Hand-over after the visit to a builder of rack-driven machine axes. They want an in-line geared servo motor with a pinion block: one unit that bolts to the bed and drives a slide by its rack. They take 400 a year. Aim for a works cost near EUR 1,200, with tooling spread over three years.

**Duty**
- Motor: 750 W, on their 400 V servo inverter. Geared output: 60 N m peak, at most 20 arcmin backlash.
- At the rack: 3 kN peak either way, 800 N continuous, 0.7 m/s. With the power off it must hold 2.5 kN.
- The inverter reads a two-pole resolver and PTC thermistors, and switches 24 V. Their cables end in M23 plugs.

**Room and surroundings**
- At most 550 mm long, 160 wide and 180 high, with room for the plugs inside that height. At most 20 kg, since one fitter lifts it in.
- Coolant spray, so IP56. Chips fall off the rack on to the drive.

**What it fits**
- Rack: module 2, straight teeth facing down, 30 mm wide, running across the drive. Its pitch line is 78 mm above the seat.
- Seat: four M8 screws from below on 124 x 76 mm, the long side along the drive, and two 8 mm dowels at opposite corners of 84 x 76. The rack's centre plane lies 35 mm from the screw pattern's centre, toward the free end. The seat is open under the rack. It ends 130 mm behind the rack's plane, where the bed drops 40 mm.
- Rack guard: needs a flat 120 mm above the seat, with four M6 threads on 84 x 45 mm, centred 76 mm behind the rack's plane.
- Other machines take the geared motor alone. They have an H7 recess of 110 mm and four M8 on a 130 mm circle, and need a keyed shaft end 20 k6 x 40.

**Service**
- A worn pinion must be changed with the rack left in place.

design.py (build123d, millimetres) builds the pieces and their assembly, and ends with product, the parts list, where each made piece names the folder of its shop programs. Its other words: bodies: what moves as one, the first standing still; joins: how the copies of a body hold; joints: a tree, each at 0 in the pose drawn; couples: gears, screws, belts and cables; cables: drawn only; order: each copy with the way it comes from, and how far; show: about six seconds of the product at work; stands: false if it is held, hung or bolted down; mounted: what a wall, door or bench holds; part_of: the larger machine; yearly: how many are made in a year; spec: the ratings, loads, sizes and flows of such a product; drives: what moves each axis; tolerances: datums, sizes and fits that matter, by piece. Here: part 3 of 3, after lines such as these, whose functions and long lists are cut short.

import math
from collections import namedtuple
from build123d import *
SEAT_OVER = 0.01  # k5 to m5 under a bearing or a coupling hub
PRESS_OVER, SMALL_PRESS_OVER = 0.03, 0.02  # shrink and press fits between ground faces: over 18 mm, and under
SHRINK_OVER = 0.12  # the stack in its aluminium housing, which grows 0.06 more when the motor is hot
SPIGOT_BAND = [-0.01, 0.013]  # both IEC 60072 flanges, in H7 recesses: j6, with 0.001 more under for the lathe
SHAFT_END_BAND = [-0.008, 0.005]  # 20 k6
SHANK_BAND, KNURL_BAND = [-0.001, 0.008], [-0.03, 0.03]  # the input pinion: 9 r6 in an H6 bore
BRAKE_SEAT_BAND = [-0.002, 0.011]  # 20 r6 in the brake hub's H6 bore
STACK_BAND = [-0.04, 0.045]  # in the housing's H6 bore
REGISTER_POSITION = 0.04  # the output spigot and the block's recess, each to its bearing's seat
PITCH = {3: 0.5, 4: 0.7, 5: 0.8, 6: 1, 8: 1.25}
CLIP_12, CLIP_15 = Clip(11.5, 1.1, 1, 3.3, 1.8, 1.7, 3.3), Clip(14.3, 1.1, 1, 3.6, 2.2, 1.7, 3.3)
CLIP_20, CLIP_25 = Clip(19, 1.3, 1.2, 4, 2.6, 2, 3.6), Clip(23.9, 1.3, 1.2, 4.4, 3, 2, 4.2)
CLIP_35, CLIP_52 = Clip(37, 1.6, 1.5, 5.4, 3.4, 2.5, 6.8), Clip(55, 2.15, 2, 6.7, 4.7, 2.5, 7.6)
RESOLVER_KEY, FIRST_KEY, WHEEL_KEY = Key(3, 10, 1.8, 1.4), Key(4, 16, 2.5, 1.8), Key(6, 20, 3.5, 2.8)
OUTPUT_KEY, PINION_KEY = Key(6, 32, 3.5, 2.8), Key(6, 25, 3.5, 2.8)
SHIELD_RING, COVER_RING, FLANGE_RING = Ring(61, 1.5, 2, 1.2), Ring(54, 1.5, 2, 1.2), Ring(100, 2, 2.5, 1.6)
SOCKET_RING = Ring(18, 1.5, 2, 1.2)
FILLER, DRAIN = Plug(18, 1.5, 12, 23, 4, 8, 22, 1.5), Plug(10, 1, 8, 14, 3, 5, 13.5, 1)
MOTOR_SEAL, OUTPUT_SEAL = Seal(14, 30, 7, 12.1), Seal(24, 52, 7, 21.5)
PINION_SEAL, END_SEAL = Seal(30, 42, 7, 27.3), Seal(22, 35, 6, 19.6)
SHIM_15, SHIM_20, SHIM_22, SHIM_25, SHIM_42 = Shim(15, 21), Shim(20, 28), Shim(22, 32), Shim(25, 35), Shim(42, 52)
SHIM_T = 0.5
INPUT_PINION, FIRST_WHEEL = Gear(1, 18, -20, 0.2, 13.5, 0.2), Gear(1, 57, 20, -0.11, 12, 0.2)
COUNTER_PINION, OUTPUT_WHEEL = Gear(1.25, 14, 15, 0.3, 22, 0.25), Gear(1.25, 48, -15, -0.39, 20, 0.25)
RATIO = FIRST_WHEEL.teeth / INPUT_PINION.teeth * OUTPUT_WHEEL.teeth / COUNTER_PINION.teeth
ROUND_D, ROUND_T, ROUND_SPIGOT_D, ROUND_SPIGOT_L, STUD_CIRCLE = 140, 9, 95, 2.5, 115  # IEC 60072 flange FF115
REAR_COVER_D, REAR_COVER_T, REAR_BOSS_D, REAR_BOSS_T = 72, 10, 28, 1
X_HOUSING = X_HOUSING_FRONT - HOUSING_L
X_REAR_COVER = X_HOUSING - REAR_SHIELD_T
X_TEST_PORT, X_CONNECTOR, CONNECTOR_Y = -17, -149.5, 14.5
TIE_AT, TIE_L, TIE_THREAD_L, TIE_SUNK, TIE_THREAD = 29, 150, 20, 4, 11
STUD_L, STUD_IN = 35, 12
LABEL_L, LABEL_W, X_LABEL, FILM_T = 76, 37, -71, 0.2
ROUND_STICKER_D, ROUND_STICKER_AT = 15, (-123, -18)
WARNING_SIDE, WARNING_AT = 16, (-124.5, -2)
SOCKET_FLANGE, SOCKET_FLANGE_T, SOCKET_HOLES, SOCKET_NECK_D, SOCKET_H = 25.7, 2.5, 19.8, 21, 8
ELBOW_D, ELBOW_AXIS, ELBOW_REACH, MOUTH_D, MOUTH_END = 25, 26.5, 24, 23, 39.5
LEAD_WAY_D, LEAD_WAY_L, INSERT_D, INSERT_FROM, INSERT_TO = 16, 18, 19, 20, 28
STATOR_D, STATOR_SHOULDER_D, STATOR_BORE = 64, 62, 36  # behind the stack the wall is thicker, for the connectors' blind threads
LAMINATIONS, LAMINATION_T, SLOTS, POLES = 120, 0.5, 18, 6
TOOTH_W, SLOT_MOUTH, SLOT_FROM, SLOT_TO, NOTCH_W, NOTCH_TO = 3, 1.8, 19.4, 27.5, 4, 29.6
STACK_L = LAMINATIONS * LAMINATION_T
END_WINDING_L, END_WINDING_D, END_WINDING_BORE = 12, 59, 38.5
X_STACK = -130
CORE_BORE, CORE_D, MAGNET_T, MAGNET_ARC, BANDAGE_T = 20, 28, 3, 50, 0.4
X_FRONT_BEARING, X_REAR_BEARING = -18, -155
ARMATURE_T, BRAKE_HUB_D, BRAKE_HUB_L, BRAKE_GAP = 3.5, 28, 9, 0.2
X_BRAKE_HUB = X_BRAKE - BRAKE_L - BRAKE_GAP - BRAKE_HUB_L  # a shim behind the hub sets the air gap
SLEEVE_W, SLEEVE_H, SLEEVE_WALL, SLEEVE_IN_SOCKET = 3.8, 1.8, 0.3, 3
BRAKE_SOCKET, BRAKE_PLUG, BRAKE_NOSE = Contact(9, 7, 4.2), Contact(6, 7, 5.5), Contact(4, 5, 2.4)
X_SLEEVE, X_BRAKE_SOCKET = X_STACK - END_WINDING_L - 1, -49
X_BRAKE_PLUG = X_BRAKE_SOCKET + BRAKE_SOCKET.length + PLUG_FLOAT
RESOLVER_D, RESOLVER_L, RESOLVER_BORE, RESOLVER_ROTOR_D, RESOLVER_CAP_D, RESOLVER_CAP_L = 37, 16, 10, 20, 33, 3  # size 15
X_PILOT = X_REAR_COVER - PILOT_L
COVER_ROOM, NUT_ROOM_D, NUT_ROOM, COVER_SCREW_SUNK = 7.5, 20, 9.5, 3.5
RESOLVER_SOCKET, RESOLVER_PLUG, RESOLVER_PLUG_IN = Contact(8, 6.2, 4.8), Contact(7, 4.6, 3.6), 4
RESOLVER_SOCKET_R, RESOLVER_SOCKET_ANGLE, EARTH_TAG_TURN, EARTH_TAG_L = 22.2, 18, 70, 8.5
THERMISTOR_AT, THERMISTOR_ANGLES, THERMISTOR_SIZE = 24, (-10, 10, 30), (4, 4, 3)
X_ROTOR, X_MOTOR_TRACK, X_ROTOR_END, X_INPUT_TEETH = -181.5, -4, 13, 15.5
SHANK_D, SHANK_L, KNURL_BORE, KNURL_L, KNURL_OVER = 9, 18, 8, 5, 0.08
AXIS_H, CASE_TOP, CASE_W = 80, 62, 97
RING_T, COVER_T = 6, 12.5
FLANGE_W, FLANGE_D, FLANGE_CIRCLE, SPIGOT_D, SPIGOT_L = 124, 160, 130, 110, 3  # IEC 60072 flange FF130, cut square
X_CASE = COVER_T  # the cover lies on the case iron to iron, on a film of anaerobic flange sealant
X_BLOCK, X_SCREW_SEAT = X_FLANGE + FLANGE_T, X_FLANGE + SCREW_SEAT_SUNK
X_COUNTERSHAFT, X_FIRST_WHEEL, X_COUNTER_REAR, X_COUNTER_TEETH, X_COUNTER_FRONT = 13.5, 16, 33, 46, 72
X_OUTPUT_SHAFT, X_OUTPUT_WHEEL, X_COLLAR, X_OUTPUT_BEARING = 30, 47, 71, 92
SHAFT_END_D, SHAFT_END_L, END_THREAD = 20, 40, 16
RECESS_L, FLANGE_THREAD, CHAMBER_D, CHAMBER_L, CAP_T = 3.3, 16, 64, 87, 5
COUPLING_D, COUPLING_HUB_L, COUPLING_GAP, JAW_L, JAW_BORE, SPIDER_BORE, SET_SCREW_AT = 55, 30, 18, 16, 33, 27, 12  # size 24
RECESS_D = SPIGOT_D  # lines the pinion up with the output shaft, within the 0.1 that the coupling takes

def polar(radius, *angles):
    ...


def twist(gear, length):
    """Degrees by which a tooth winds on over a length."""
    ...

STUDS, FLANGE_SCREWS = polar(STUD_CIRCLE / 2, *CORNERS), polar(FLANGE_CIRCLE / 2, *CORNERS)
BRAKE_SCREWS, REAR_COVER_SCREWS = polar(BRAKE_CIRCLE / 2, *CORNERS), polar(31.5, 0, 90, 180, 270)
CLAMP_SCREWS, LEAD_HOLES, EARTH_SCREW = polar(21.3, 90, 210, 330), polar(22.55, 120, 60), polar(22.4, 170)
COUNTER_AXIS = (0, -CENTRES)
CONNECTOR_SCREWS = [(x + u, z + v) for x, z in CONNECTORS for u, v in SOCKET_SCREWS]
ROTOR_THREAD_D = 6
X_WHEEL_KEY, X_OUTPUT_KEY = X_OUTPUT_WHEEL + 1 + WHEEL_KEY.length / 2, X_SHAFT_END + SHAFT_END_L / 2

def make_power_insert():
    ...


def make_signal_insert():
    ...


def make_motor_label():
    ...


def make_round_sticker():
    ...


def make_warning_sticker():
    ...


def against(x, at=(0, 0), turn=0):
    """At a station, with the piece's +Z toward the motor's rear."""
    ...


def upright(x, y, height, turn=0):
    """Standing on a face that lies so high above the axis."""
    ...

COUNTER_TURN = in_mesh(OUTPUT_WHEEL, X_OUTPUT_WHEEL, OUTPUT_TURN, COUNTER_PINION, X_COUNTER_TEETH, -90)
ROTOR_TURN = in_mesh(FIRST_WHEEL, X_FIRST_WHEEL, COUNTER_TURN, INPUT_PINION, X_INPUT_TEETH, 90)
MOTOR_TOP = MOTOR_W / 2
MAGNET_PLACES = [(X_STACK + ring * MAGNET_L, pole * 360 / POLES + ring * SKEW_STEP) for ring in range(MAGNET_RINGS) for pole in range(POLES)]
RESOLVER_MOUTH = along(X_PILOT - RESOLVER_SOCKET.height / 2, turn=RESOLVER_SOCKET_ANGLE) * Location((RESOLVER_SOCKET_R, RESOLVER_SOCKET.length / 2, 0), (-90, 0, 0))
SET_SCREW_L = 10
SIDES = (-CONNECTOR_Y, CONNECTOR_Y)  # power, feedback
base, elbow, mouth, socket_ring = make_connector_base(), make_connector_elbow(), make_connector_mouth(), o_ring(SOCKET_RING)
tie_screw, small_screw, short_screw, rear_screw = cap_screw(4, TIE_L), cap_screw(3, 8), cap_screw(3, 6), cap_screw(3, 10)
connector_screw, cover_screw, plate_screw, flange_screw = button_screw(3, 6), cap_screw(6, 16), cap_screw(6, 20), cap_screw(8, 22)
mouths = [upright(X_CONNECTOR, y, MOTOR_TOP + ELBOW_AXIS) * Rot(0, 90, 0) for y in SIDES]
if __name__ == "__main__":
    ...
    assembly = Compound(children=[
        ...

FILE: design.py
        *[against(X_REAR_COVER - REAR_COVER_T + COVER_SCREW_SUNK, at) * rear_screw for at in REAR_COVER_SCREWS],  # Rear cover screw

        *[upright(X_CONNECTOR, y, MOTOR_TOP) * base for y in SIDES],  # Connector base
        *[upright(X_CONNECTOR, y, MOTOR_TOP + SOCKET_RING.groove_depth / 2) * socket_ring for y in SIDES],  # Connector O-ring
        *[upright(X_HOUSING + z, y, MOTOR_TOP + SOCKET_FLANGE_T) * connector_screw for y, z in CONNECTOR_SCREWS],  # Connector screw
        *[upright(X_CONNECTOR, y, MOTOR_TOP) * elbow for y in SIDES],  # Connector elbow
        *[place * mouth for place in mouths],  # Connector mouth
        mouths[0] * make_power_insert(),  # Power insert-1
        mouths[1] * make_signal_insert(),  # Signal insert-1
        upright(X_LABEL, 0, MOTOR_TOP) * make_motor_label(),  # Motor label-1
        upright(*ROUND_STICKER_AT, MOTOR_TOP) * make_round_sticker(),  # Round sticker-1
        upright(*WARNING_AT, MOTOR_TOP) * make_warning_sticker(),  # Warning sticker-1
    ])


# ======== Product

def copies(name, count):
    return [f"{name}-{k + 1}" for k in range(count)]


def made(folder, material, finish, **more):
    return {"folder": folder, "material": material, "finish": finish, **more}


def bought(name, material, finish, grams, **more):
    return {"bought": name, "material": material, "finish": finish, "grams": grams, **more}


def standard(name, finish="zinc steel"):
    return {"bought": name, "finish": finish}


def circlip(kind, d, clip, grams):
    din = {"shaft": 471, "bore": 472}[kind]
    return bought(f"{kind} circlip DIN {din} {d} x {clip.t}, groove {clip.groove} x {clip.slot}", "spring steel", "blackened spring steel", grams, flexible=True)


def bought_key(key):
    return bought(f"parallel key DIN6885 A {key.width} x {key.width} x {key.length}, steel C45", "steel C45", "bright steel", round(0.0074 * key.width**2 * key.length, 1))


def bought_plug(plug, finish, grams):
    return bought(f"screw plug DIN908 M{plug.d}x{plug.pitch}, steel, hexagon socket {plug.socket}", "mild steel S235", finish, grams,
                  threads=[{"male": True, "d": plug.d, "pitch": plug.pitch, "from": [0, 0, -1.5 * plug.pitch], "to": [0, 0, -plug.length]}])


def bought_shim(shim):
    return bought(f"shim ring {shim.bore} x {shim.outside} x {SHIM_T}, steel, DIN 988", "steel strip, cold rolled", "bright steel",
                  round(0.0062 * (shim.outside**2 - shim.bore**2) * SHIM_T, 1))


def bought_seal(seal, rubber, finish, grams):
    return bought(f"rotary shaft seal {seal.d} x {seal.outside} x {seal.width}, type A, {rubber.lower()}", f"rubber {rubber}", finish, grams)


def bought_ring(ring):
    return {"bought": f"ORING {ring.bore}x{ring.cord}", "material": "rubber FKM", "finish": "black rubber"}


def held(d, z, size, **more):
    """A diameter about the piece's axis that is held to a band."""
    return {"at": [0, -d / 2, round(z, 2)], "size": size, **more}


def put(*names, way=None, travel=0, **more):
    return {"put": list(names), **({"from": way, "travel": travel} if way else {}), **more}


def bearing(size, k=1):
    return f"Bearing {size} inner-{k}", f"Bearing {size} outer-{k}"


def lead(gear):
    """Length of one turn of a gear's helix."""
    return round(360 / twist(gear, 1), 1)


def point(x, y=0, height=0):
    return [round(x, 2), round(y, 2), round(AXIS_H + height, 2)]


FRONT, REAR, UP, DOWN, FAR = [1, 0, 0], [-1, 0, 0], [0, 0, 1], [0, 0, -1], [0, 1, 0]


def outward(turn):
    return [0, *(round(v, 4) for v in polar(1, turn)[0])]


def wire(d, colour, *through):
    return {"d": d, "finish": f"{colour} plastic", "through": [["frame", place, way] for place, way in through]}


def from_connector(side, across, back):
    """A lead's way from its contact through the elbow and down into the motor; back is its place along the hole."""
    y, height = SIDES[side] + across, MOTOR_TOP + ELBOW_AXIS - back
    return [(point(X_CONNECTOR + INSERT_FROM, y, height), REAR), (point(X_CONNECTOR + back + 7, y, height), REAR),
            (point(X_CONNECTOR + back, y, height - 7), DOWN), (point(X_CONNECTOR + back, y, MOTOR_TOP - 3), DOWN)]


def round_hub(x, radius, angle, way):
    """A place on a lead that runs round the rear bearing's hub; way is 1 or -1."""
    return point(x, *polar(radius, angle)[0]), outward(angle + 90 * way)


def phase_lead(colour, across, radius):
    """Out round the hub and back along the end winding."""
    out, back, turn = X_CONNECTOR - 3.5, X_STACK - END_WINDING_L - 1, 215
    return wire(1.6, colour, *from_connector(0, across, -3.5), (point(out, SIDES[0] + across, 27), DOWN), round_hub(out, radius, 170, 1), round_hub(out, radius, turn, 1),
                (point((out + back) / 2, *polar(radius, turn + math.degrees((back - out) / 2 / radius))[0]), FRONT),
                round_hub(back, radius, turn, -1), round_hub(back + 1, radius, 170, -1))


def earth_lead():
    y, height = LEAD_HOLES[0]
    tag = [c + v for c, v in zip(EARTH_SCREW[0], polar(EARTH_TAG_L, EARTH_TAG_TURN)[0])]
    bend = [c + v for c, v in zip(LEAD_HOLES[0], polar(5, 220)[0])]
    return wire(1.6, "#9ab820", *from_connector(0, y - SIDES[0], -3.5), (point(X_CONNECTOR - 3.5, y, height + 5), DOWN), (point(X_CONNECTOR - 8.5, y, height), REAR),
                (point(X_PILOT + 3.3, y, height), REAR), (point(X_PILOT - 1.7, *bend), outward(220)), (point(X_PILOT - 1.7, *tag), outward(EARTH_TAG_TURN + 180)))


def brake_lead(colour, side):
    back, y, height = -0.7 * side, 0.7 * side, NOTCH_TO + SLEEVE_H / 2
    return wire(1.2, colour, *from_connector(0, 4, back), (point(X_CONNECTOR + back, SIDES[0] + 8.5, 28.8), FAR),
                (point(X_SLEEVE - 1, y, height), FRONT), (point(X_BRAKE_PLUG - BRAKE_NOSE.length, y, height), FRONT))


def at_resolver_socket(across, forward):
    """A place in line with the resolver's plug; forward is measured from the socket's mouth."""
    place = (RESOLVER_MOUTH * Pos(across, 0, forward)).position
    return [round(v, 2) for v in place], outward(RESOLVER_SOCKET_ANGLE - 90)


def resolver_lead(colour, across):
    """From the signal insert through the rear shield to the plug."""
    y, height = (c + v for c, v in zip(LEAD_HOLES[1], polar(across, 40)[0]))
    return wire(1.5, colour, *from_connector(1, y - SIDES[1], -3.5), (point(X_CONNECTOR - 3.5, y, height + 5), DOWN), (point(X_CONNECTOR - 8.5, y, height), REAR),
                (point(X_PILOT + 1.5, y, height), REAR), at_resolver_socket(across, RESOLVER_PLUG.length - RESOLVER_PLUG_IN))


def resolver_tail(colour, across):
    """From the socket to the resolver's coils."""
    angle = -6 - 5 * across
    return wire(1.2, colour, at_resolver_socket(across, -RESOLVER_SOCKET.length),
                (point(X_PILOT - RESOLVER_SOCKET.height / 2, *polar(RESOLVER_CAP_D / 2, angle)[0]), outward(angle - 140)))


def at_thermistor(k, end):
    """One of the two ends of a thermistor, and the way round the winding there."""
    turn = THERMISTOR_ANGLES[k]
    y, height = polar(THERMISTOR_AT, turn + end * math.degrees(THERMISTOR_SIZE[1] / 2 / THERMISTOR_AT))[0]
    return point(X_STACK - END_WINDING_L - THERMISTOR_SIZE[2] / 2, y, height), outward(turn - 90)


def thermistor_lead(k, back):
    """Out along the housing's wall and back round the hub, to the free end of the chain."""
    x, outer, inner, turn, end = X_CONNECTOR + back, 30, 22.5, -50, THERMISTOR_ANGLES[k]
    return wire(1.2, "white", *from_connector(1, 5, back), (point(x, SIDES[1] + 5, 27), DOWN), round_hub(x, outer, 30, -1), round_hub(x, outer, -10, -1), round_hub(x, outer, turn, -1),
                (point(x, *polar((outer + inner) / 2, turn - 8)[0]), outward(turn + 172)), round_hub(x, inner, turn, 1), round_hub(x, inner, end - 14, 1),
                (point(X_STACK - END_WINDING_L - THERMISTOR_SIZE[2], *polar(THERMISTOR_AT, end)[0]), FRONT))


BLACK, STEEL, PALE = "#161618 paint", "ground steel", "#d3d5bd paint"
GEAR_STEEL, SHAFT_STEEL = "case-hardening steel 16MnCr5", "alloy steel 42CrMo4"  # the shafts' bar comes quenched and tempered
BRAKE, RESOLVER = "permanent-magnet holding brake 5 N m, 24 V 12 W, bore 20 H6, with a centring pilot and a 2-pole plug", "resolver size 15, 2 poles, 7 V 10 kHz"
CONNECTOR, COUPLING = "angled swivel connector M23 x 1, flange mount, 630 V 20 A", "jaw coupling size 24, 60 N m, bores 20 with keyways"
LAMINATION_COPIES, MAGNETS = copies("Lamination", LAMINATIONS), copies("Magnet", len(MAGNET_PLACES))
MOTOR_RATED, MOTOR_PEAK, MOTOR_RPM, EFFICIENCY = 1.6, 5.7, 4500, 0.97  # N m and rpm, estimated from the stator's size
LOCKED = [("Plate screw", 4, "Gear case-1"), ("Cover screw", 4, "Gear case-1"), ("Stud", 4, "Case cover-1"), ("Tie screw", 4, "Front shield-1"),
          ("Brake screw", 4, "Front shield-1"), ("Clamp screw", 3, "Rear shield-1"), ("Rear cover screw", 4, "Rear shield-1"), ("Connector screw", 8, "Motor housing-1")]

product = {
    "name": "Inline helical servo geared motor with pinion block",
    "yearly": 400,
    "pieces": {
        "Gear case": made("gear_case", "cast iron", BLACK),
        "Case cover": made("case_cover", "cast iron", BLACK, threads=[
            {"male": False, "d": 8, "pitch": PITCH[8], "from": [x, y, 0], "to": [x, y, COVER_T]} for x, y in STUDS]),
        "Bearing plate": made("bearing_plate", "cast iron", "cast iron"),
        "Countershaft": made("countershaft", GEAR_STEEL, STEEL),
        "First wheel": made("first_wheel", GEAR_STEEL, STEEL),
        "Output wheel": made("output_wheel", GEAR_STEEL, STEEL),
        "Output shaft": made("output_shaft", SHAFT_STEEL, STEEL),
        "Spacer": made("spacer", "free-cutting steel 11SMnPb30", "bright steel"),
        "Rating plate": made("rating_plate", "aluminium 5052-H32", "#f2f4f4 paint"),
        "Block": made("block", "aluminium 6061-T6", PALE),
        "Rack pinion": made("rack_pinion", GEAR_STEEL, STEEL),
        "Front shield": made("front_shield", "aluminium A356", BLACK),
        "Motor housing": made("motor_housing", "aluminium 6063-T6", BLACK),
        "Rear shield": made("rear_shield", "aluminium 6061-T6", BLACK),
        "Rear cover": made("rear_cover", "aluminium 6061-T6", BLACK),
        "Lamination": made("lamination", "electrical steel M400-50A", "grey steel"),
        "Rotor shaft": made("rotor_shaft", SHAFT_STEEL, STEEL),
        "Rotor core": made("rotor_core", "steel C45", "bright steel"),
        "Input pinion": made("input_pinion", GEAR_STEEL, STEEL),
        "Motor label": made("motor_label", "PET", "white plastic"),
        "Round sticker": made("round_sticker", "PET", "#d8402c plastic"),
        "Warning sticker": made("warning_sticker", "PET", "#d8c820 plastic"),
        # Only the wire and the liners are bought; the maker winds them into the stack
        "Winding": bought("motor winding of enamelled copper wire 0.5, class F, with slot liners: 3 phases, 400 V, 1.75 A", "copper", "copper", 330),
        "Thermistor": bought("PTC thermistor 145 C, DIN 44082, bead and leads double-sleeved: reinforced insulation, tested at 4 kV", "ceramic in epoxy", "blue plastic", 0.2),
        "Magnet": bought("NdFeB arc magnet N38UH, 34 x 28 x 20, 50 degrees", "neodymium", "nickel", 6),
        "Bandage": bought("resin glass banding tape 0.2 x 20", "glass fibre in epoxy", "#b9b07a plastic", 5),
        "Brake magnet": bought(BRAKE, "mild steel S235", "zinc steel", 250),
        "Brake armature": bought(BRAKE, "steel C45", "nitrided grey steel", 65),
        "Resolver stator": bought(RESOLVER, "stainless steel and copper", "stainless steel", 70),
        "Resolver rotor": bought(RESOLVER, "stainless steel and copper", "copper", 25),
        "Connector base": bought(CONNECTOR, "zinc", BLACK, 16),
        "Connector elbow": bought(CONNECTOR, "zinc", BLACK, 60),
        "Connector mouth": bought(CONNECTOR, "brass", "nickel", 16),
        "Power insert": bought("M23 contact insert, 6 pins of 2 mm, 630 V 20 A", "PBT-GF30 V0", "#c8681e plastic", 6),
        "Signal insert": bought("M23 contact insert, 12 pins of 1 mm, 160 V 7 A", "PBT-GF30 V0", "#3c7a46 plastic", 5),
        "Earth tag": bought("bare ring terminal 1.5 mm2, M3", "copper", "tin", 0.5),
        "Lead sleeve": bought("stiff flat insulating sleeve 3.8 x 1.8, class H, tested at 4 kV", "glass fibre in epoxy", "#d8d0b0 plastic", 0.5),

        "Brake socket": bought("keyed crimp socket, 2 poles, 50 V 3 A, 150 C", "PPS-GF40", "#c9b98a plastic", 0.3),
        "Resolver socket": bought("keyed wire-to-wire socket, 2 x 3 poles, pitch 1.25, 50 V 1 A", "PBT-GF30 V0", "#e4e0d0 plastic", 0.3),
        "Resolver plug": bought("keyed crimp plug with friction lock, 2 x 3 poles, pitch 1.25, 50 V 1 A", "PBT-GF30 V0", "#e4e0d0 plastic", 0.2),
        "Coupling hub": bought(COUPLING, "aluminium", "aluminium", 190, threads=[
            {"male": False, "d": 5, "pitch": PITCH[5], "from": [COUPLING_D / 2, 0, SET_SCREW_AT], "to": [SHAFT_END_D / 2 + OUTPUT_KEY.in_hub, 0, SET_SCREW_AT]}]),
        "Coupling spider": bought(COUPLING, "TPU", "red plastic", 20),
        # The four in the gear case are open and run in its oil; the two in the motor and the two in the block are greased and sealed (2RS)
        **{f"Bearing {size} {ring}": standard(f"BEARING {size}", "bright steel") for size in (6004, 6201, 6202, 6204, 6205) for ring in ("inner", "outer")},
        "Motor seal": bought_seal(MOTOR_SEAL, "FKM", "#5a3524 rubber", 8),
        "Output seal": bought_seal(OUTPUT_SEAL, "FKM", "#5a3524 rubber", 24),
        "Pinion seal": bought_seal(PINION_SEAL, "NBR", "black rubber", 10),  # this and the next face the pinion, and are packed with grease
        "End seal": bought_seal(END_SEAL, "NBR", "black rubber", 8),
        "Closing cap": bought("bore closing cap 35 x 5, rubber-covered steel", "rubber NBR", "black rubber", 8),
        "Shield O-ring": bought_ring(SHIELD_RING),
        "Cover O-ring": bought_ring(COVER_RING),
        "Flange O-ring": bought_ring(FLANGE_RING),
        "Connector O-ring": bought_ring(SOCKET_RING),
        "Filler plug": bought_plug(FILLER, "brass", 32),  # both plugs are steel with a yellow zinc plating
        "Drain plug": bought_plug(DRAIN, "brass", 7),
        "Filler ring": bought("flat sealing ring DIN 7603 18 x 22 x 1.5, copper, for M18", "copper, annealed", "copper", 1.6),
        "Drain ring": bought("flat sealing ring DIN 7603 10 x 13.5 x 1, copper, for M10", "copper, annealed", "copper", 0.6),
        "Test port ring": bought("flat sealing ring DIN 7603 5 x 9 x 1, copper, for M5", "copper, annealed", "copper", 0.4),
        "Shaft circlip 12": circlip("shaft", 12, CLIP_12, 0.5),
        "Shaft circlip 15": circlip("shaft", 15, CLIP_15, 0.7),
        "Shaft circlip 20": circlip("shaft", 20, CLIP_20, 1.3),
        "Shaft circlip 25": circlip("shaft", 25, CLIP_25, 1.8),
        "Bore circlip 35": circlip("bore", 35, CLIP_35, 3.3),
        "Bore circlip 52": circlip("bore", 52, CLIP_52, 8.8),
        "Resolver key": bought_key(RESOLVER_KEY),
        "First wheel key": bought_key(FIRST_KEY),
        "Output wheel key": bought_key(WHEEL_KEY),
        "Output key": bought_key(OUTPUT_KEY),
        "Pinion key": bought_key(PINION_KEY),
        **{f"Shim {shim.bore}": bought_shim(shim) for shim in (SHIM_15, SHIM_20, SHIM_22, SHIM_25, SHIM_42)},
        "Wave washer": bought("wave spring washer for bearing 6201, 31.6 x 26.4 x 0.4, 50 N", "spring steel", "bright steel", 0.7, flexible=True),
        "Dowel": bought("hardened dowel pin 5 m6 x 16, steel, ISO 8734", "hardened steel, 60 HRC", STEEL, 2.5),
        "Clocking pin": bought("slotted spring pin ISO 8752 3 x 16, heavy duty", "spring steel", "blackened spring steel", 0.5),
        "Grooved pin": bought("grooved pin 2 x 5, round head, steel, ISO 8746", "mild steel", "zinc steel", 0.2),
        "Lock washer": bought("spring lock washer M8, DIN 127 B, 8.1 x 14.8 x 2", "zinc steel", "zinc steel", 1.6),
        "Earth lock washer": bought("spring lock washer M3, DIN 127 B, 3.1 x 6.2 x 0.8", "zinc steel", "zinc steel", 0.1),
        "Flange screw": standard("ISO4762 M8x22"),
        "Cover screw": standard("ISO4762 M6x16", BLACK),
        "Plate screw": standard("ISO4762 M6x20", "blackened steel"),
        "Stud": standard(f"ROD M8x{STUD_L}", BLACK),  # a DIN 939 stud, whose thread's run-out sets its depth
        "Stud washer": standard("ISO7089 M8", BLACK),
        "Stud nut": standard("ISO4032 M8", BLACK),
        "Tie screw": bought(f"motor tie screw M4 x {TIE_L}, socket head, steel 10.9, thread {TIE_THREAD_L} long", "bolt steel 23MnB4", BLACK, 15, threads=[
            {"male": True, "d": 4, "pitch": PITCH[4], "from": [0, 0, TIE_THREAD_L - TIE_L], "to": [0, 0, -TIE_L]}]),
        "Brake screw": standard("ISO4762 M3x8"),
        "Clamp screw": standard("ISO4762 M3x6"),
        "Clamp washer": bought("large washer ISO7093 M3, 9 x 0.8, zinc steel", "mild steel", "zinc steel", 0.35),
        "Earth screw": standard("ISO4762 M3x6"),
        "Rear cover screw": standard("ISO4762 M3x10", BLACK),
        "Connector screw": standard("ISO7380 M3x6", BLACK),
        "Test port screw": standard("ISO7380 M5x6", BLACK),
        "Resolver nut": bought("serrated flange nut M6, class 8, zinc plated, DIN 6923", "steel, class 8", "zinc steel", 3.8, threads=[
            {"male": False, "d": ROTOR_THREAD_D, "pitch": PITCH[ROTOR_THREAD_D], "from": [0, 0, 0], "to": [0, 0, 6]}]),
        "Set screw": standard(f"ISO4026 M5x{SET_SCREW_L}", "blackened steel"),
    },
    "tolerances": {
        "Gear case": {"features": [held(SPIGOT_D, X_BLOCK + SPIGOT_L / 2 - X_CASE, SPIGOT_BAND, position=REGISTER_POSITION)]},
        "Block": {"features": [held(RECESS_D, RECESS_L / 2, "H7", position=REGISTER_POSITION)]},
        "Front shield": {"features": [held(ROUND_SPIGOT_D, ROUND_SPIGOT_L / 2, SPIGOT_BAND)]},
        "Output shaft": {"features": [held(SHAFT_END_D + SEAT_OVER, X_OUTPUT_KEY - X_OUTPUT_SHAFT, SHAFT_END_BAND)]},
        "Lamination": {"features": [held(STATOR_D + SHRINK_OVER, LAMINATION_T / 2, STACK_BAND)]},
        "Motor housing": {"features": [held(STATOR_D, X_STACK + STACK_L / 2 - X_HOUSING, "H6")]},
        "Rotor shaft": {"features": [held(CORE_BORE + PRESS_OVER, X_BRAKE_HUB + BRAKE_HUB_L / 2 - X_ROTOR, BRAKE_SEAT_BAND)]},
        "Input pinion": {"features": [held(SHANK_D + SMALL_PRESS_OVER, (KNURL_L + SHANK_L) / 2, SHANK_BAND), held(KNURL_BORE + KNURL_OVER, KNURL_L / 2, KNURL_BAND)]},
    },
    "bodies": {
        "frame": ["Gear case-1"],
        # The rack pinion turns with the output shaft through the coupling, whose spider gives a little
        "output": ["Output shaft-1", "Output wheel-1", "Output wheel key-1", *copies("Spacer", 2), "Bearing 6004 inner-1", "Bearing 6205 inner-1", "Shim 25-1", "Shaft circlip 25-1",
                   *copies("Shaft circlip 20", 2), "Output key-1", *copies("Coupling hub", 2), "Coupling spider-1", *copies("Set screw", 2),
                   "Rack pinion-1", "Pinion key-1", "Bearing 6204 inner-1", "Bearing 6202 inner-1", "Shim 15-1", "Shaft circlip 15-1"],
        "countershaft": ["Countershaft-1", "First wheel-1", "First wheel key-1", "Shaft circlip 12-1", *copies("Bearing 6201 inner", 2)],
        "rotor": ["Rotor shaft-1", "Rotor core-1", *MAGNETS, "Bandage-1", "Input pinion-1", "Brake armature-1", "Bearing 6202 inner-2",
                  "Bearing 6201 inner-3", "Shim 15-2", "Shim 20-1", "Shaft circlip 15-2", "Resolver rotor-1", "Resolver key-1", "Resolver nut-1"],
    },
    "joins": [
        *[[a, b, "glue"] for a, b in zip(LAMINATION_COPIES, LAMINATION_COPIES[1:])],  # bonding varnish
        *[[name, "Motor housing-1", "press"] for name in LAMINATION_COPIES],  # the bonded stack is shrunk in
        *[["Winding-1", LAMINATION_COPIES[k], "glue"] for k in (0, -1)],  # dipped in varnish, which fills the slots too
        ["Lead sleeve-1", "Winding-1", "glue"],  # by the same varnish, on both end windings and all along the notch
        ["Brake socket-1", "Lead sleeve-1", "glue"],
        ["Resolver socket-1", "Rear shield-1", "glue"],
        ["Case cover-1", "Gear case-1", "glue"],  # anaerobic flange sealant; the screws and dowels carry the joint
        *[[name, "Winding-1", "glue"] for name in copies("Thermistor", 3)],
        *[[name, "Rotor core-1", "glue"] for name in MAGNETS],
        *[["Bandage-1", name, "glue"] for name in MAGNETS],
        *[[name, into, "glue"] for screw, count, into in LOCKED for name in copies(screw, count)],  # thread-locker, here and in the next two
        *[[f"Stud nut-{k}", f"Stud-{k}", "glue"] for k in range(1, 5)],
        *[[f"Set screw-{k}", f"Coupling hub-{k}", "glue"] for k in (1, 2)],
        *[[name, "Motor housing-1", "glue"] for name in ("Motor label-1", "Round sticker-1", "Warning sticker-1")],
        *[[name, "Rotor shaft-1", "press"] for name in ("Rotor core-1", "Brake armature-1", "Input pinion-1", "Bearing 6202 inner-2", "Bearing 6201 inner-3")],
        *[[name, "Countershaft-1", "press"] for name in ("First wheel-1", *copies("Bearing 6201 inner", 2))],
        *[[name, "Output shaft-1", "press"] for name in ("Output wheel-1", "Bearing 6004 inner-1", "Bearing 6205 inner-1")],
        *[[name, "Rack pinion-1", "press"] for name in ("Bearing 6204 inner-1", "Bearing 6202 inner-1")],
        *[[name, "Gear case-1", "press"] for name in ("Output seal-1", *copies("Grooved pin", 2))],
        *[[name, "Gear case-1", "press"] for name in copies("Dowel", 4)],
        *[[name, "Front shield-1", "press"] for name in ("Motor seal-1", "Clocking pin-1")],
        *[[name, "Block-1", "press"] for name in ("Pinion seal-1", "End seal-1", "Closing cap-1")],
        ["Resolver plug-1", "Resolver socket-1", "press"],
        ["Power insert-1", "Connector mouth-1", "press"],  # both inserts are keyed and latch into their connectors
        ["Signal insert-1", "Connector mouth-2", "press"],
    ],
    "joints": [
        {"name": "output", "type": "hinge", "on": "frame", "moves": "output", "at": point(X_OUTPUT_BEARING), "axis": FRONT},
        {"name": "countershaft", "type": "hinge", "on": "frame", "moves": "countershaft", "at": point(X_COUNTER_FRONT, *COUNTER_AXIS), "axis": FRONT},
        {"name": "rotor", "type": "hinge", "on": "frame", "moves": "rotor", "at": point(X_FRONT_BEARING), "axis": FRONT},
    ],
    "couples": [
        {"follows": "countershaft", "drive": "output", "ratio": -OUTPUT_WHEEL.teeth / COUNTER_PINION.teeth, "between": ["Countershaft-1", "Output wheel-1"]},
        {"follows": "rotor", "drive": "countershaft", "ratio": -FIRST_WHEEL.teeth / INPUT_PINION.teeth, "between": ["Input pinion-1", "First wheel-1"]},
    ],
    "drives": [{"joint": "output", "by": ["Winding-1", "Magnet-1"], "rated": round(MOTOR_RATED * RATIO * EFFICIENCY, 1), "peak": round(MOTOR_PEAK * RATIO * EFFICIENCY),
                "speed": round(MOTOR_RPM * 6 / RATIO), "brake": True}],
    # The servo inverter stands in the machine's cabinet, with the mains fuses and the motor's overload protection; every lead ends at one of the two connectors.
    # Earth: its own screw in the rear shield, under the rear cover; the stack is shrunk in, and the other metal is bolted on through faces that are left bare of paint.
    # Motor: 3 x 400 V from the inverter's output stage, 1.75 A rated and 6.7 A peak; power pins U, V, W and earth; 0.75 mm2.
    # Brake: 24 V, 0.5 A from the inverter's brake output; the two other power pins, to the brake's socket; 0.34 mm2.
    # Resolver: 7 V, 10 kHz, 50 mA from the feedback input; three twisted pairs (reference, sine, cosine) on six signal pins, to the plug under the rear cover; each pair is drawn as one lead
    # Thermistors: one on each phase's coil, in series on the inverter's PTC input, under 2.5 V; two signal pins.
    # Safe separation from the 400 V (IEC 61800-5-1): the thermistors' double sleeves, the brake leads' sleeve, and over 5.5 mm of air to the resolver's leads; every motor is tested at 3 kV.
    # The winding's and thermistors' leads have 40 mm to spare, to be crimped outside the connectors; the loops are laced clear of the rotor, and the lacing isn't drawn
    # Emergency stop: the inverter slows the motor, drops the brake's 24 V and then removes torque on two channels.
    "cables": [
        phase_lead("black", -5, 26), phase_lead("brown", -3, 24), phase_lead("grey", -1, 22), earth_lead(),
        brake_lead("red", -1), brake_lead("blue", 1),
        *[way(colour, across) for way in (resolver_lead, resolver_tail) for colour, across in (("white", -1.55), ("yellow", 0), ("green", 1.55))],
        thermistor_lead(2, -1.5),
        wire(1.2, "white", at_thermistor(2, -1), at_thermistor(1, 1)),
        wire(1.2, "white", at_thermistor(1, -1), at_thermistor(0, 1)),
        thermistor_lead(0, 0),
    ],
    "order": [
        put("Gear case-1"),
        put(*copies("Dowel", 4), way=REAR, travel=60),
        put("Shim 22-1", way=REAR, travel=90),
        # Both shafts and the plate are built up on the press, where the countershaft stands on its own front end: no fit is pressed through a bearing's balls.
        {"group": "gear set", "steps": [
            put("Countershaft-1"),
            put(*bearing(6201, 2), way=FRONT, travel=20),
            {"group": "output shaft", "steps": [
                put("Output shaft-1"), put("Output wheel key-1", way=DOWN, travel=15), put("Output wheel-1", way=REAR, travel=50), put("Spacer-1", way=REAR, travel=25),
                put(*bearing(6004), way=REAR, travel=25), put("Shaft circlip 20-1", way=REAR, travel=10)]},
            put("@output shaft", way=UP, travel=30),
            put(*bearing(6201, 1), way=REAR, travel=45),
            put("First wheel key-1", way=outward(COUNTER_TURN), travel=10),
            put("Bearing plate-1", way=REAR, travel=50),
            put("First wheel-1", way=REAR, travel=40),
            put("Shaft circlip 12-1", way=REAR, travel=15)]},
        put("@gear set", way=REAR, travel=160),  # slides into the front seat and onto the dowels
        put(*copies("Plate screw", 4), way=REAR, travel=60),
        put(*bearing(6205), way=FRONT, travel=80),  # on its inner ring, while the output shaft stands on its rear end
        put("Shim 25-1", "Shim 42-1", way=FRONT, travel=60),
        put("Shaft circlip 25-1", "Bore circlip 52-1", way=FRONT, travel=60),
        put("Output seal-1", way=FRONT, travel=60),
        put("Case cover-1", way=REAR, travel=20),
        put(*copies("Cover screw", 4), way=REAR, travel=35),
        {"group": "motor", "steps": [
            put("Front shield-1"),
            put(*bearing(6202, 2), way=REAR, travel=35),
            put("Shim 25-2", way=REAR, travel=25),
            put("Bore circlip 35-2", way=REAR, travel=25),
            put("Clocking pin-1", way=REAR, travel=20),
            put("Brake magnet-1", way=REAR, travel=20),
            put(*copies("Brake screw", 4), way=REAR, travel=35),
            {"group": "rotor", "steps": [
                put("Rotor shaft-1"), put("Rotor core-1", way=REAR, travel=120),
                *[put(name, way=outward(turn + MAGNET_ARC / 2), travel=20) for name, (_, turn) in zip(MAGNETS, MAGNET_PLACES)],
                put("Bandage-1", in_place="wound"), put("Shim 20-1", way=FRONT, travel=85), put("Brake armature-1", way=FRONT, travel=85),
                put(*bearing(6201, 3), way=REAR, travel=45)]},
            put("@rotor", way=REAR, travel=80),  # magnetised and balanced; pressed in with the bearing's inner ring supported
            put("Shim 15-2", way=FRONT, travel=30),
            put("Shaft circlip 15-2", way=FRONT, travel=30),
            put("Motor seal-1", way=FRONT, travel=30),
            put("Input pinion-1", way=FRONT, travel=25),  # pressed while the rotor stands on its core, so that no bearing takes the force
            put("Shield O-ring-1", way=REAR, travel=165),
            {"group": "stator", "steps": [
                put("Motor housing-1"),
                {"group": "stack", "steps": [
                    put(LAMINATION_COPIES[0]), *[put(name, way=FRONT, travel=10) for name in LAMINATION_COPIES[1:]],
                    put("Winding-1", in_place="wound"), put(*copies("Thermistor", 3), way=REAR, travel=10),
                    put("Lead sleeve-1", way=UP, travel=10), put("Brake socket-1", way=FRONT, travel=10)]},
                put("@stack", way=FRONT, travel=130),  # drops into the housing, warmed to 180 C, down to the shoulder, with the sleeve in its keyway
                put(*copies("Connector O-ring", 2), way=UP, travel=20),
                put(*copies("Connector base", 2), way=UP, travel=20),
                put(*copies("Connector screw", 8), way=UP, travel=25),
                put(*copies("Connector elbow", 2), way=UP, travel=20),
                put(*copies("Connector mouth", 2), way=FRONT, travel=10),
                # The leads are drawn out of the mouths and crimped; as the inserts go in they are drawn back and laced through the housing's open rear end.
                put("Power insert-1", "Signal insert-1", way=FRONT, travel=25)]},
            put("@stator", way=REAR, travel=165),  # the pin clocks it, and then the brake's socket meets its plug
            {"group": "rear shield", "steps": [put("Rear shield-1"), put("Shield O-ring-2", way=FRONT, travel=30), put("Wave washer-1", way=FRONT, travel=20)]},
            put("@rear shield", way=REAR, travel=45),  # over the free ends of the earth lead and the resolver's lead
            put(*copies("Tie screw", 4), way=REAR, travel=170),
            put("Resolver key-1", way=outward(ROTOR_TURN), travel=5),
            put("Resolver stator-1", "Resolver rotor-1", way=REAR, travel=30),
            put("Resolver nut-1", way=REAR, travel=15),
            put(*copies("Clamp washer", 3), way=REAR, travel=15),
            put(*copies("Clamp screw", 3), way=REAR, travel=15),
            put("Resolver socket-1", way=REAR, travel=15),
            put("Resolver plug-1", path=[[round((RESOLVER_PLUG_IN + 1) * v, 3) for v in outward(RESOLVER_SOCKET_ANGLE + 90)], [-15, 0, 0]]),
            put("Earth tag-1", way=REAR, travel=15),
            put("Earth lock washer-1", way=REAR, travel=15),
            put("Earth screw-1", way=REAR, travel=15),
            put("Cover O-ring-1", way=REAR, travel=15),
            put("Rear cover-1", way=REAR, travel=20),
            put(*copies("Rear cover screw", 4), way=REAR, travel=25),
            put("Test port ring-1", way=UP, travel=45),
            put("Test port screw-1", way=UP, travel=45),
            put("Flange O-ring-2", way=FRONT, travel=40)]},
        put("@motor", way=REAR, travel=40, lead=lead(INPUT_PINION), at=point(0)),
        put(*copies("Stud", 4), way=REAR, travel=40),
        put(*copies("Stud washer", 4), way=REAR, travel=20),
        put(*copies("Stud nut", 4), way=REAR, travel=20),
        put("Drain ring-1", way=FAR, travel=15),
        put("Drain plug-1", way=FAR, travel=20),
        # 0.15 litre of ISO VG 220 oil goes in here, to 12 under the axis, and leaves 0.2 litre of air; the oil isn't drawn
        put("Filler ring-1", way=UP, travel=15),
        put("Filler plug-1", way=UP, travel=25),
        put("Rating plate-1", "Motor label-1", way=UP, travel=20),
        put("Round sticker-1", "Warning sticker-1", way=UP, travel=8),
        put(*copies("Grooved pin", 2), way=UP, travel=15),
        put("Output key-1", way=DOWN, travel=15),
        put("Coupling hub-1", way=FRONT, travel=45),  # drawn up to the shoulder by the shaft's end thread
        put("Set screw-1", way=DOWN, travel=25),
        put("Coupling spider-1", way=FRONT, travel=25),
        {"group": "block", "steps": [
            put("Block-1"),
            # The pinion goes in with its hub on. It comes out the same way once the cap and the end circlip are off.
            {"group": "pinion shaft", "steps": [
                put("Rack pinion-1"), put("Pinion seal-1", way=REAR, travel=65), put(*bearing(6204), way=REAR, travel=55), put("Shaft circlip 20-2", way=REAR, travel=45),
                put("Spacer-2", way=REAR, travel=40), put("Pinion key-1", way=DOWN, travel=15), put("Coupling hub-2", way=REAR, travel=40), put("Set screw-2", way=DOWN, travel=25)]},
            put("@pinion shaft", way=REAR, travel=190),
            put("End seal-1", way=FRONT, travel=35),
            put("Bore circlip 35-1", way=FRONT, travel=25),
            put(*bearing(6202, 1), way=FRONT, travel=25),  # on its inner ring, while the shaft stands on its rear end
            put("Shim 15-1", way=FRONT, travel=15),
            put("Shaft circlip 15-1", way=FRONT, travel=15),
            put("Closing cap-1", way=FRONT, travel=15),
            put("Flange O-ring-1", way=REAR, travel=15)]},
        put("@block", way=FRONT, travel=65),
        *[step for k, (y, _) in enumerate(FLANGE_SCREWS, 1) for step in (
            {"group": f"flange screw {k}", "steps": [put(f"Flange screw-{k}"), put(f"Lock washer-{k}", way=FRONT, travel=25)]},
            put(f"@flange screw {k}", path=[[-20.3, 0, 0], [0, math.copysign(30, y), 0]]))],
    ],
    "show": [{"move": {"output": 360}, "seconds": 2.5}, {"move": {"output": 270}, "seconds": 1}, {"move": {"output": 0}, "seconds": 2.5}],
    "stands": False,
    "mounted": ["Block-1"],
    "part_of": "rack-driven machine axis",
    "spec": {
        "size": [484, 140, 156],
        "grams": 16400,
        "volts": 400, "watts": 750, "ip": 56,
        "loads": [{"joint": "output", "newton_metres": 60}],
        "mates": [["Gear case-1", "PCD 130"], ["Front shield-1", "PCD 115"], ["Block-1", "M8"], ["Block-1", "M6"]],
    },
}
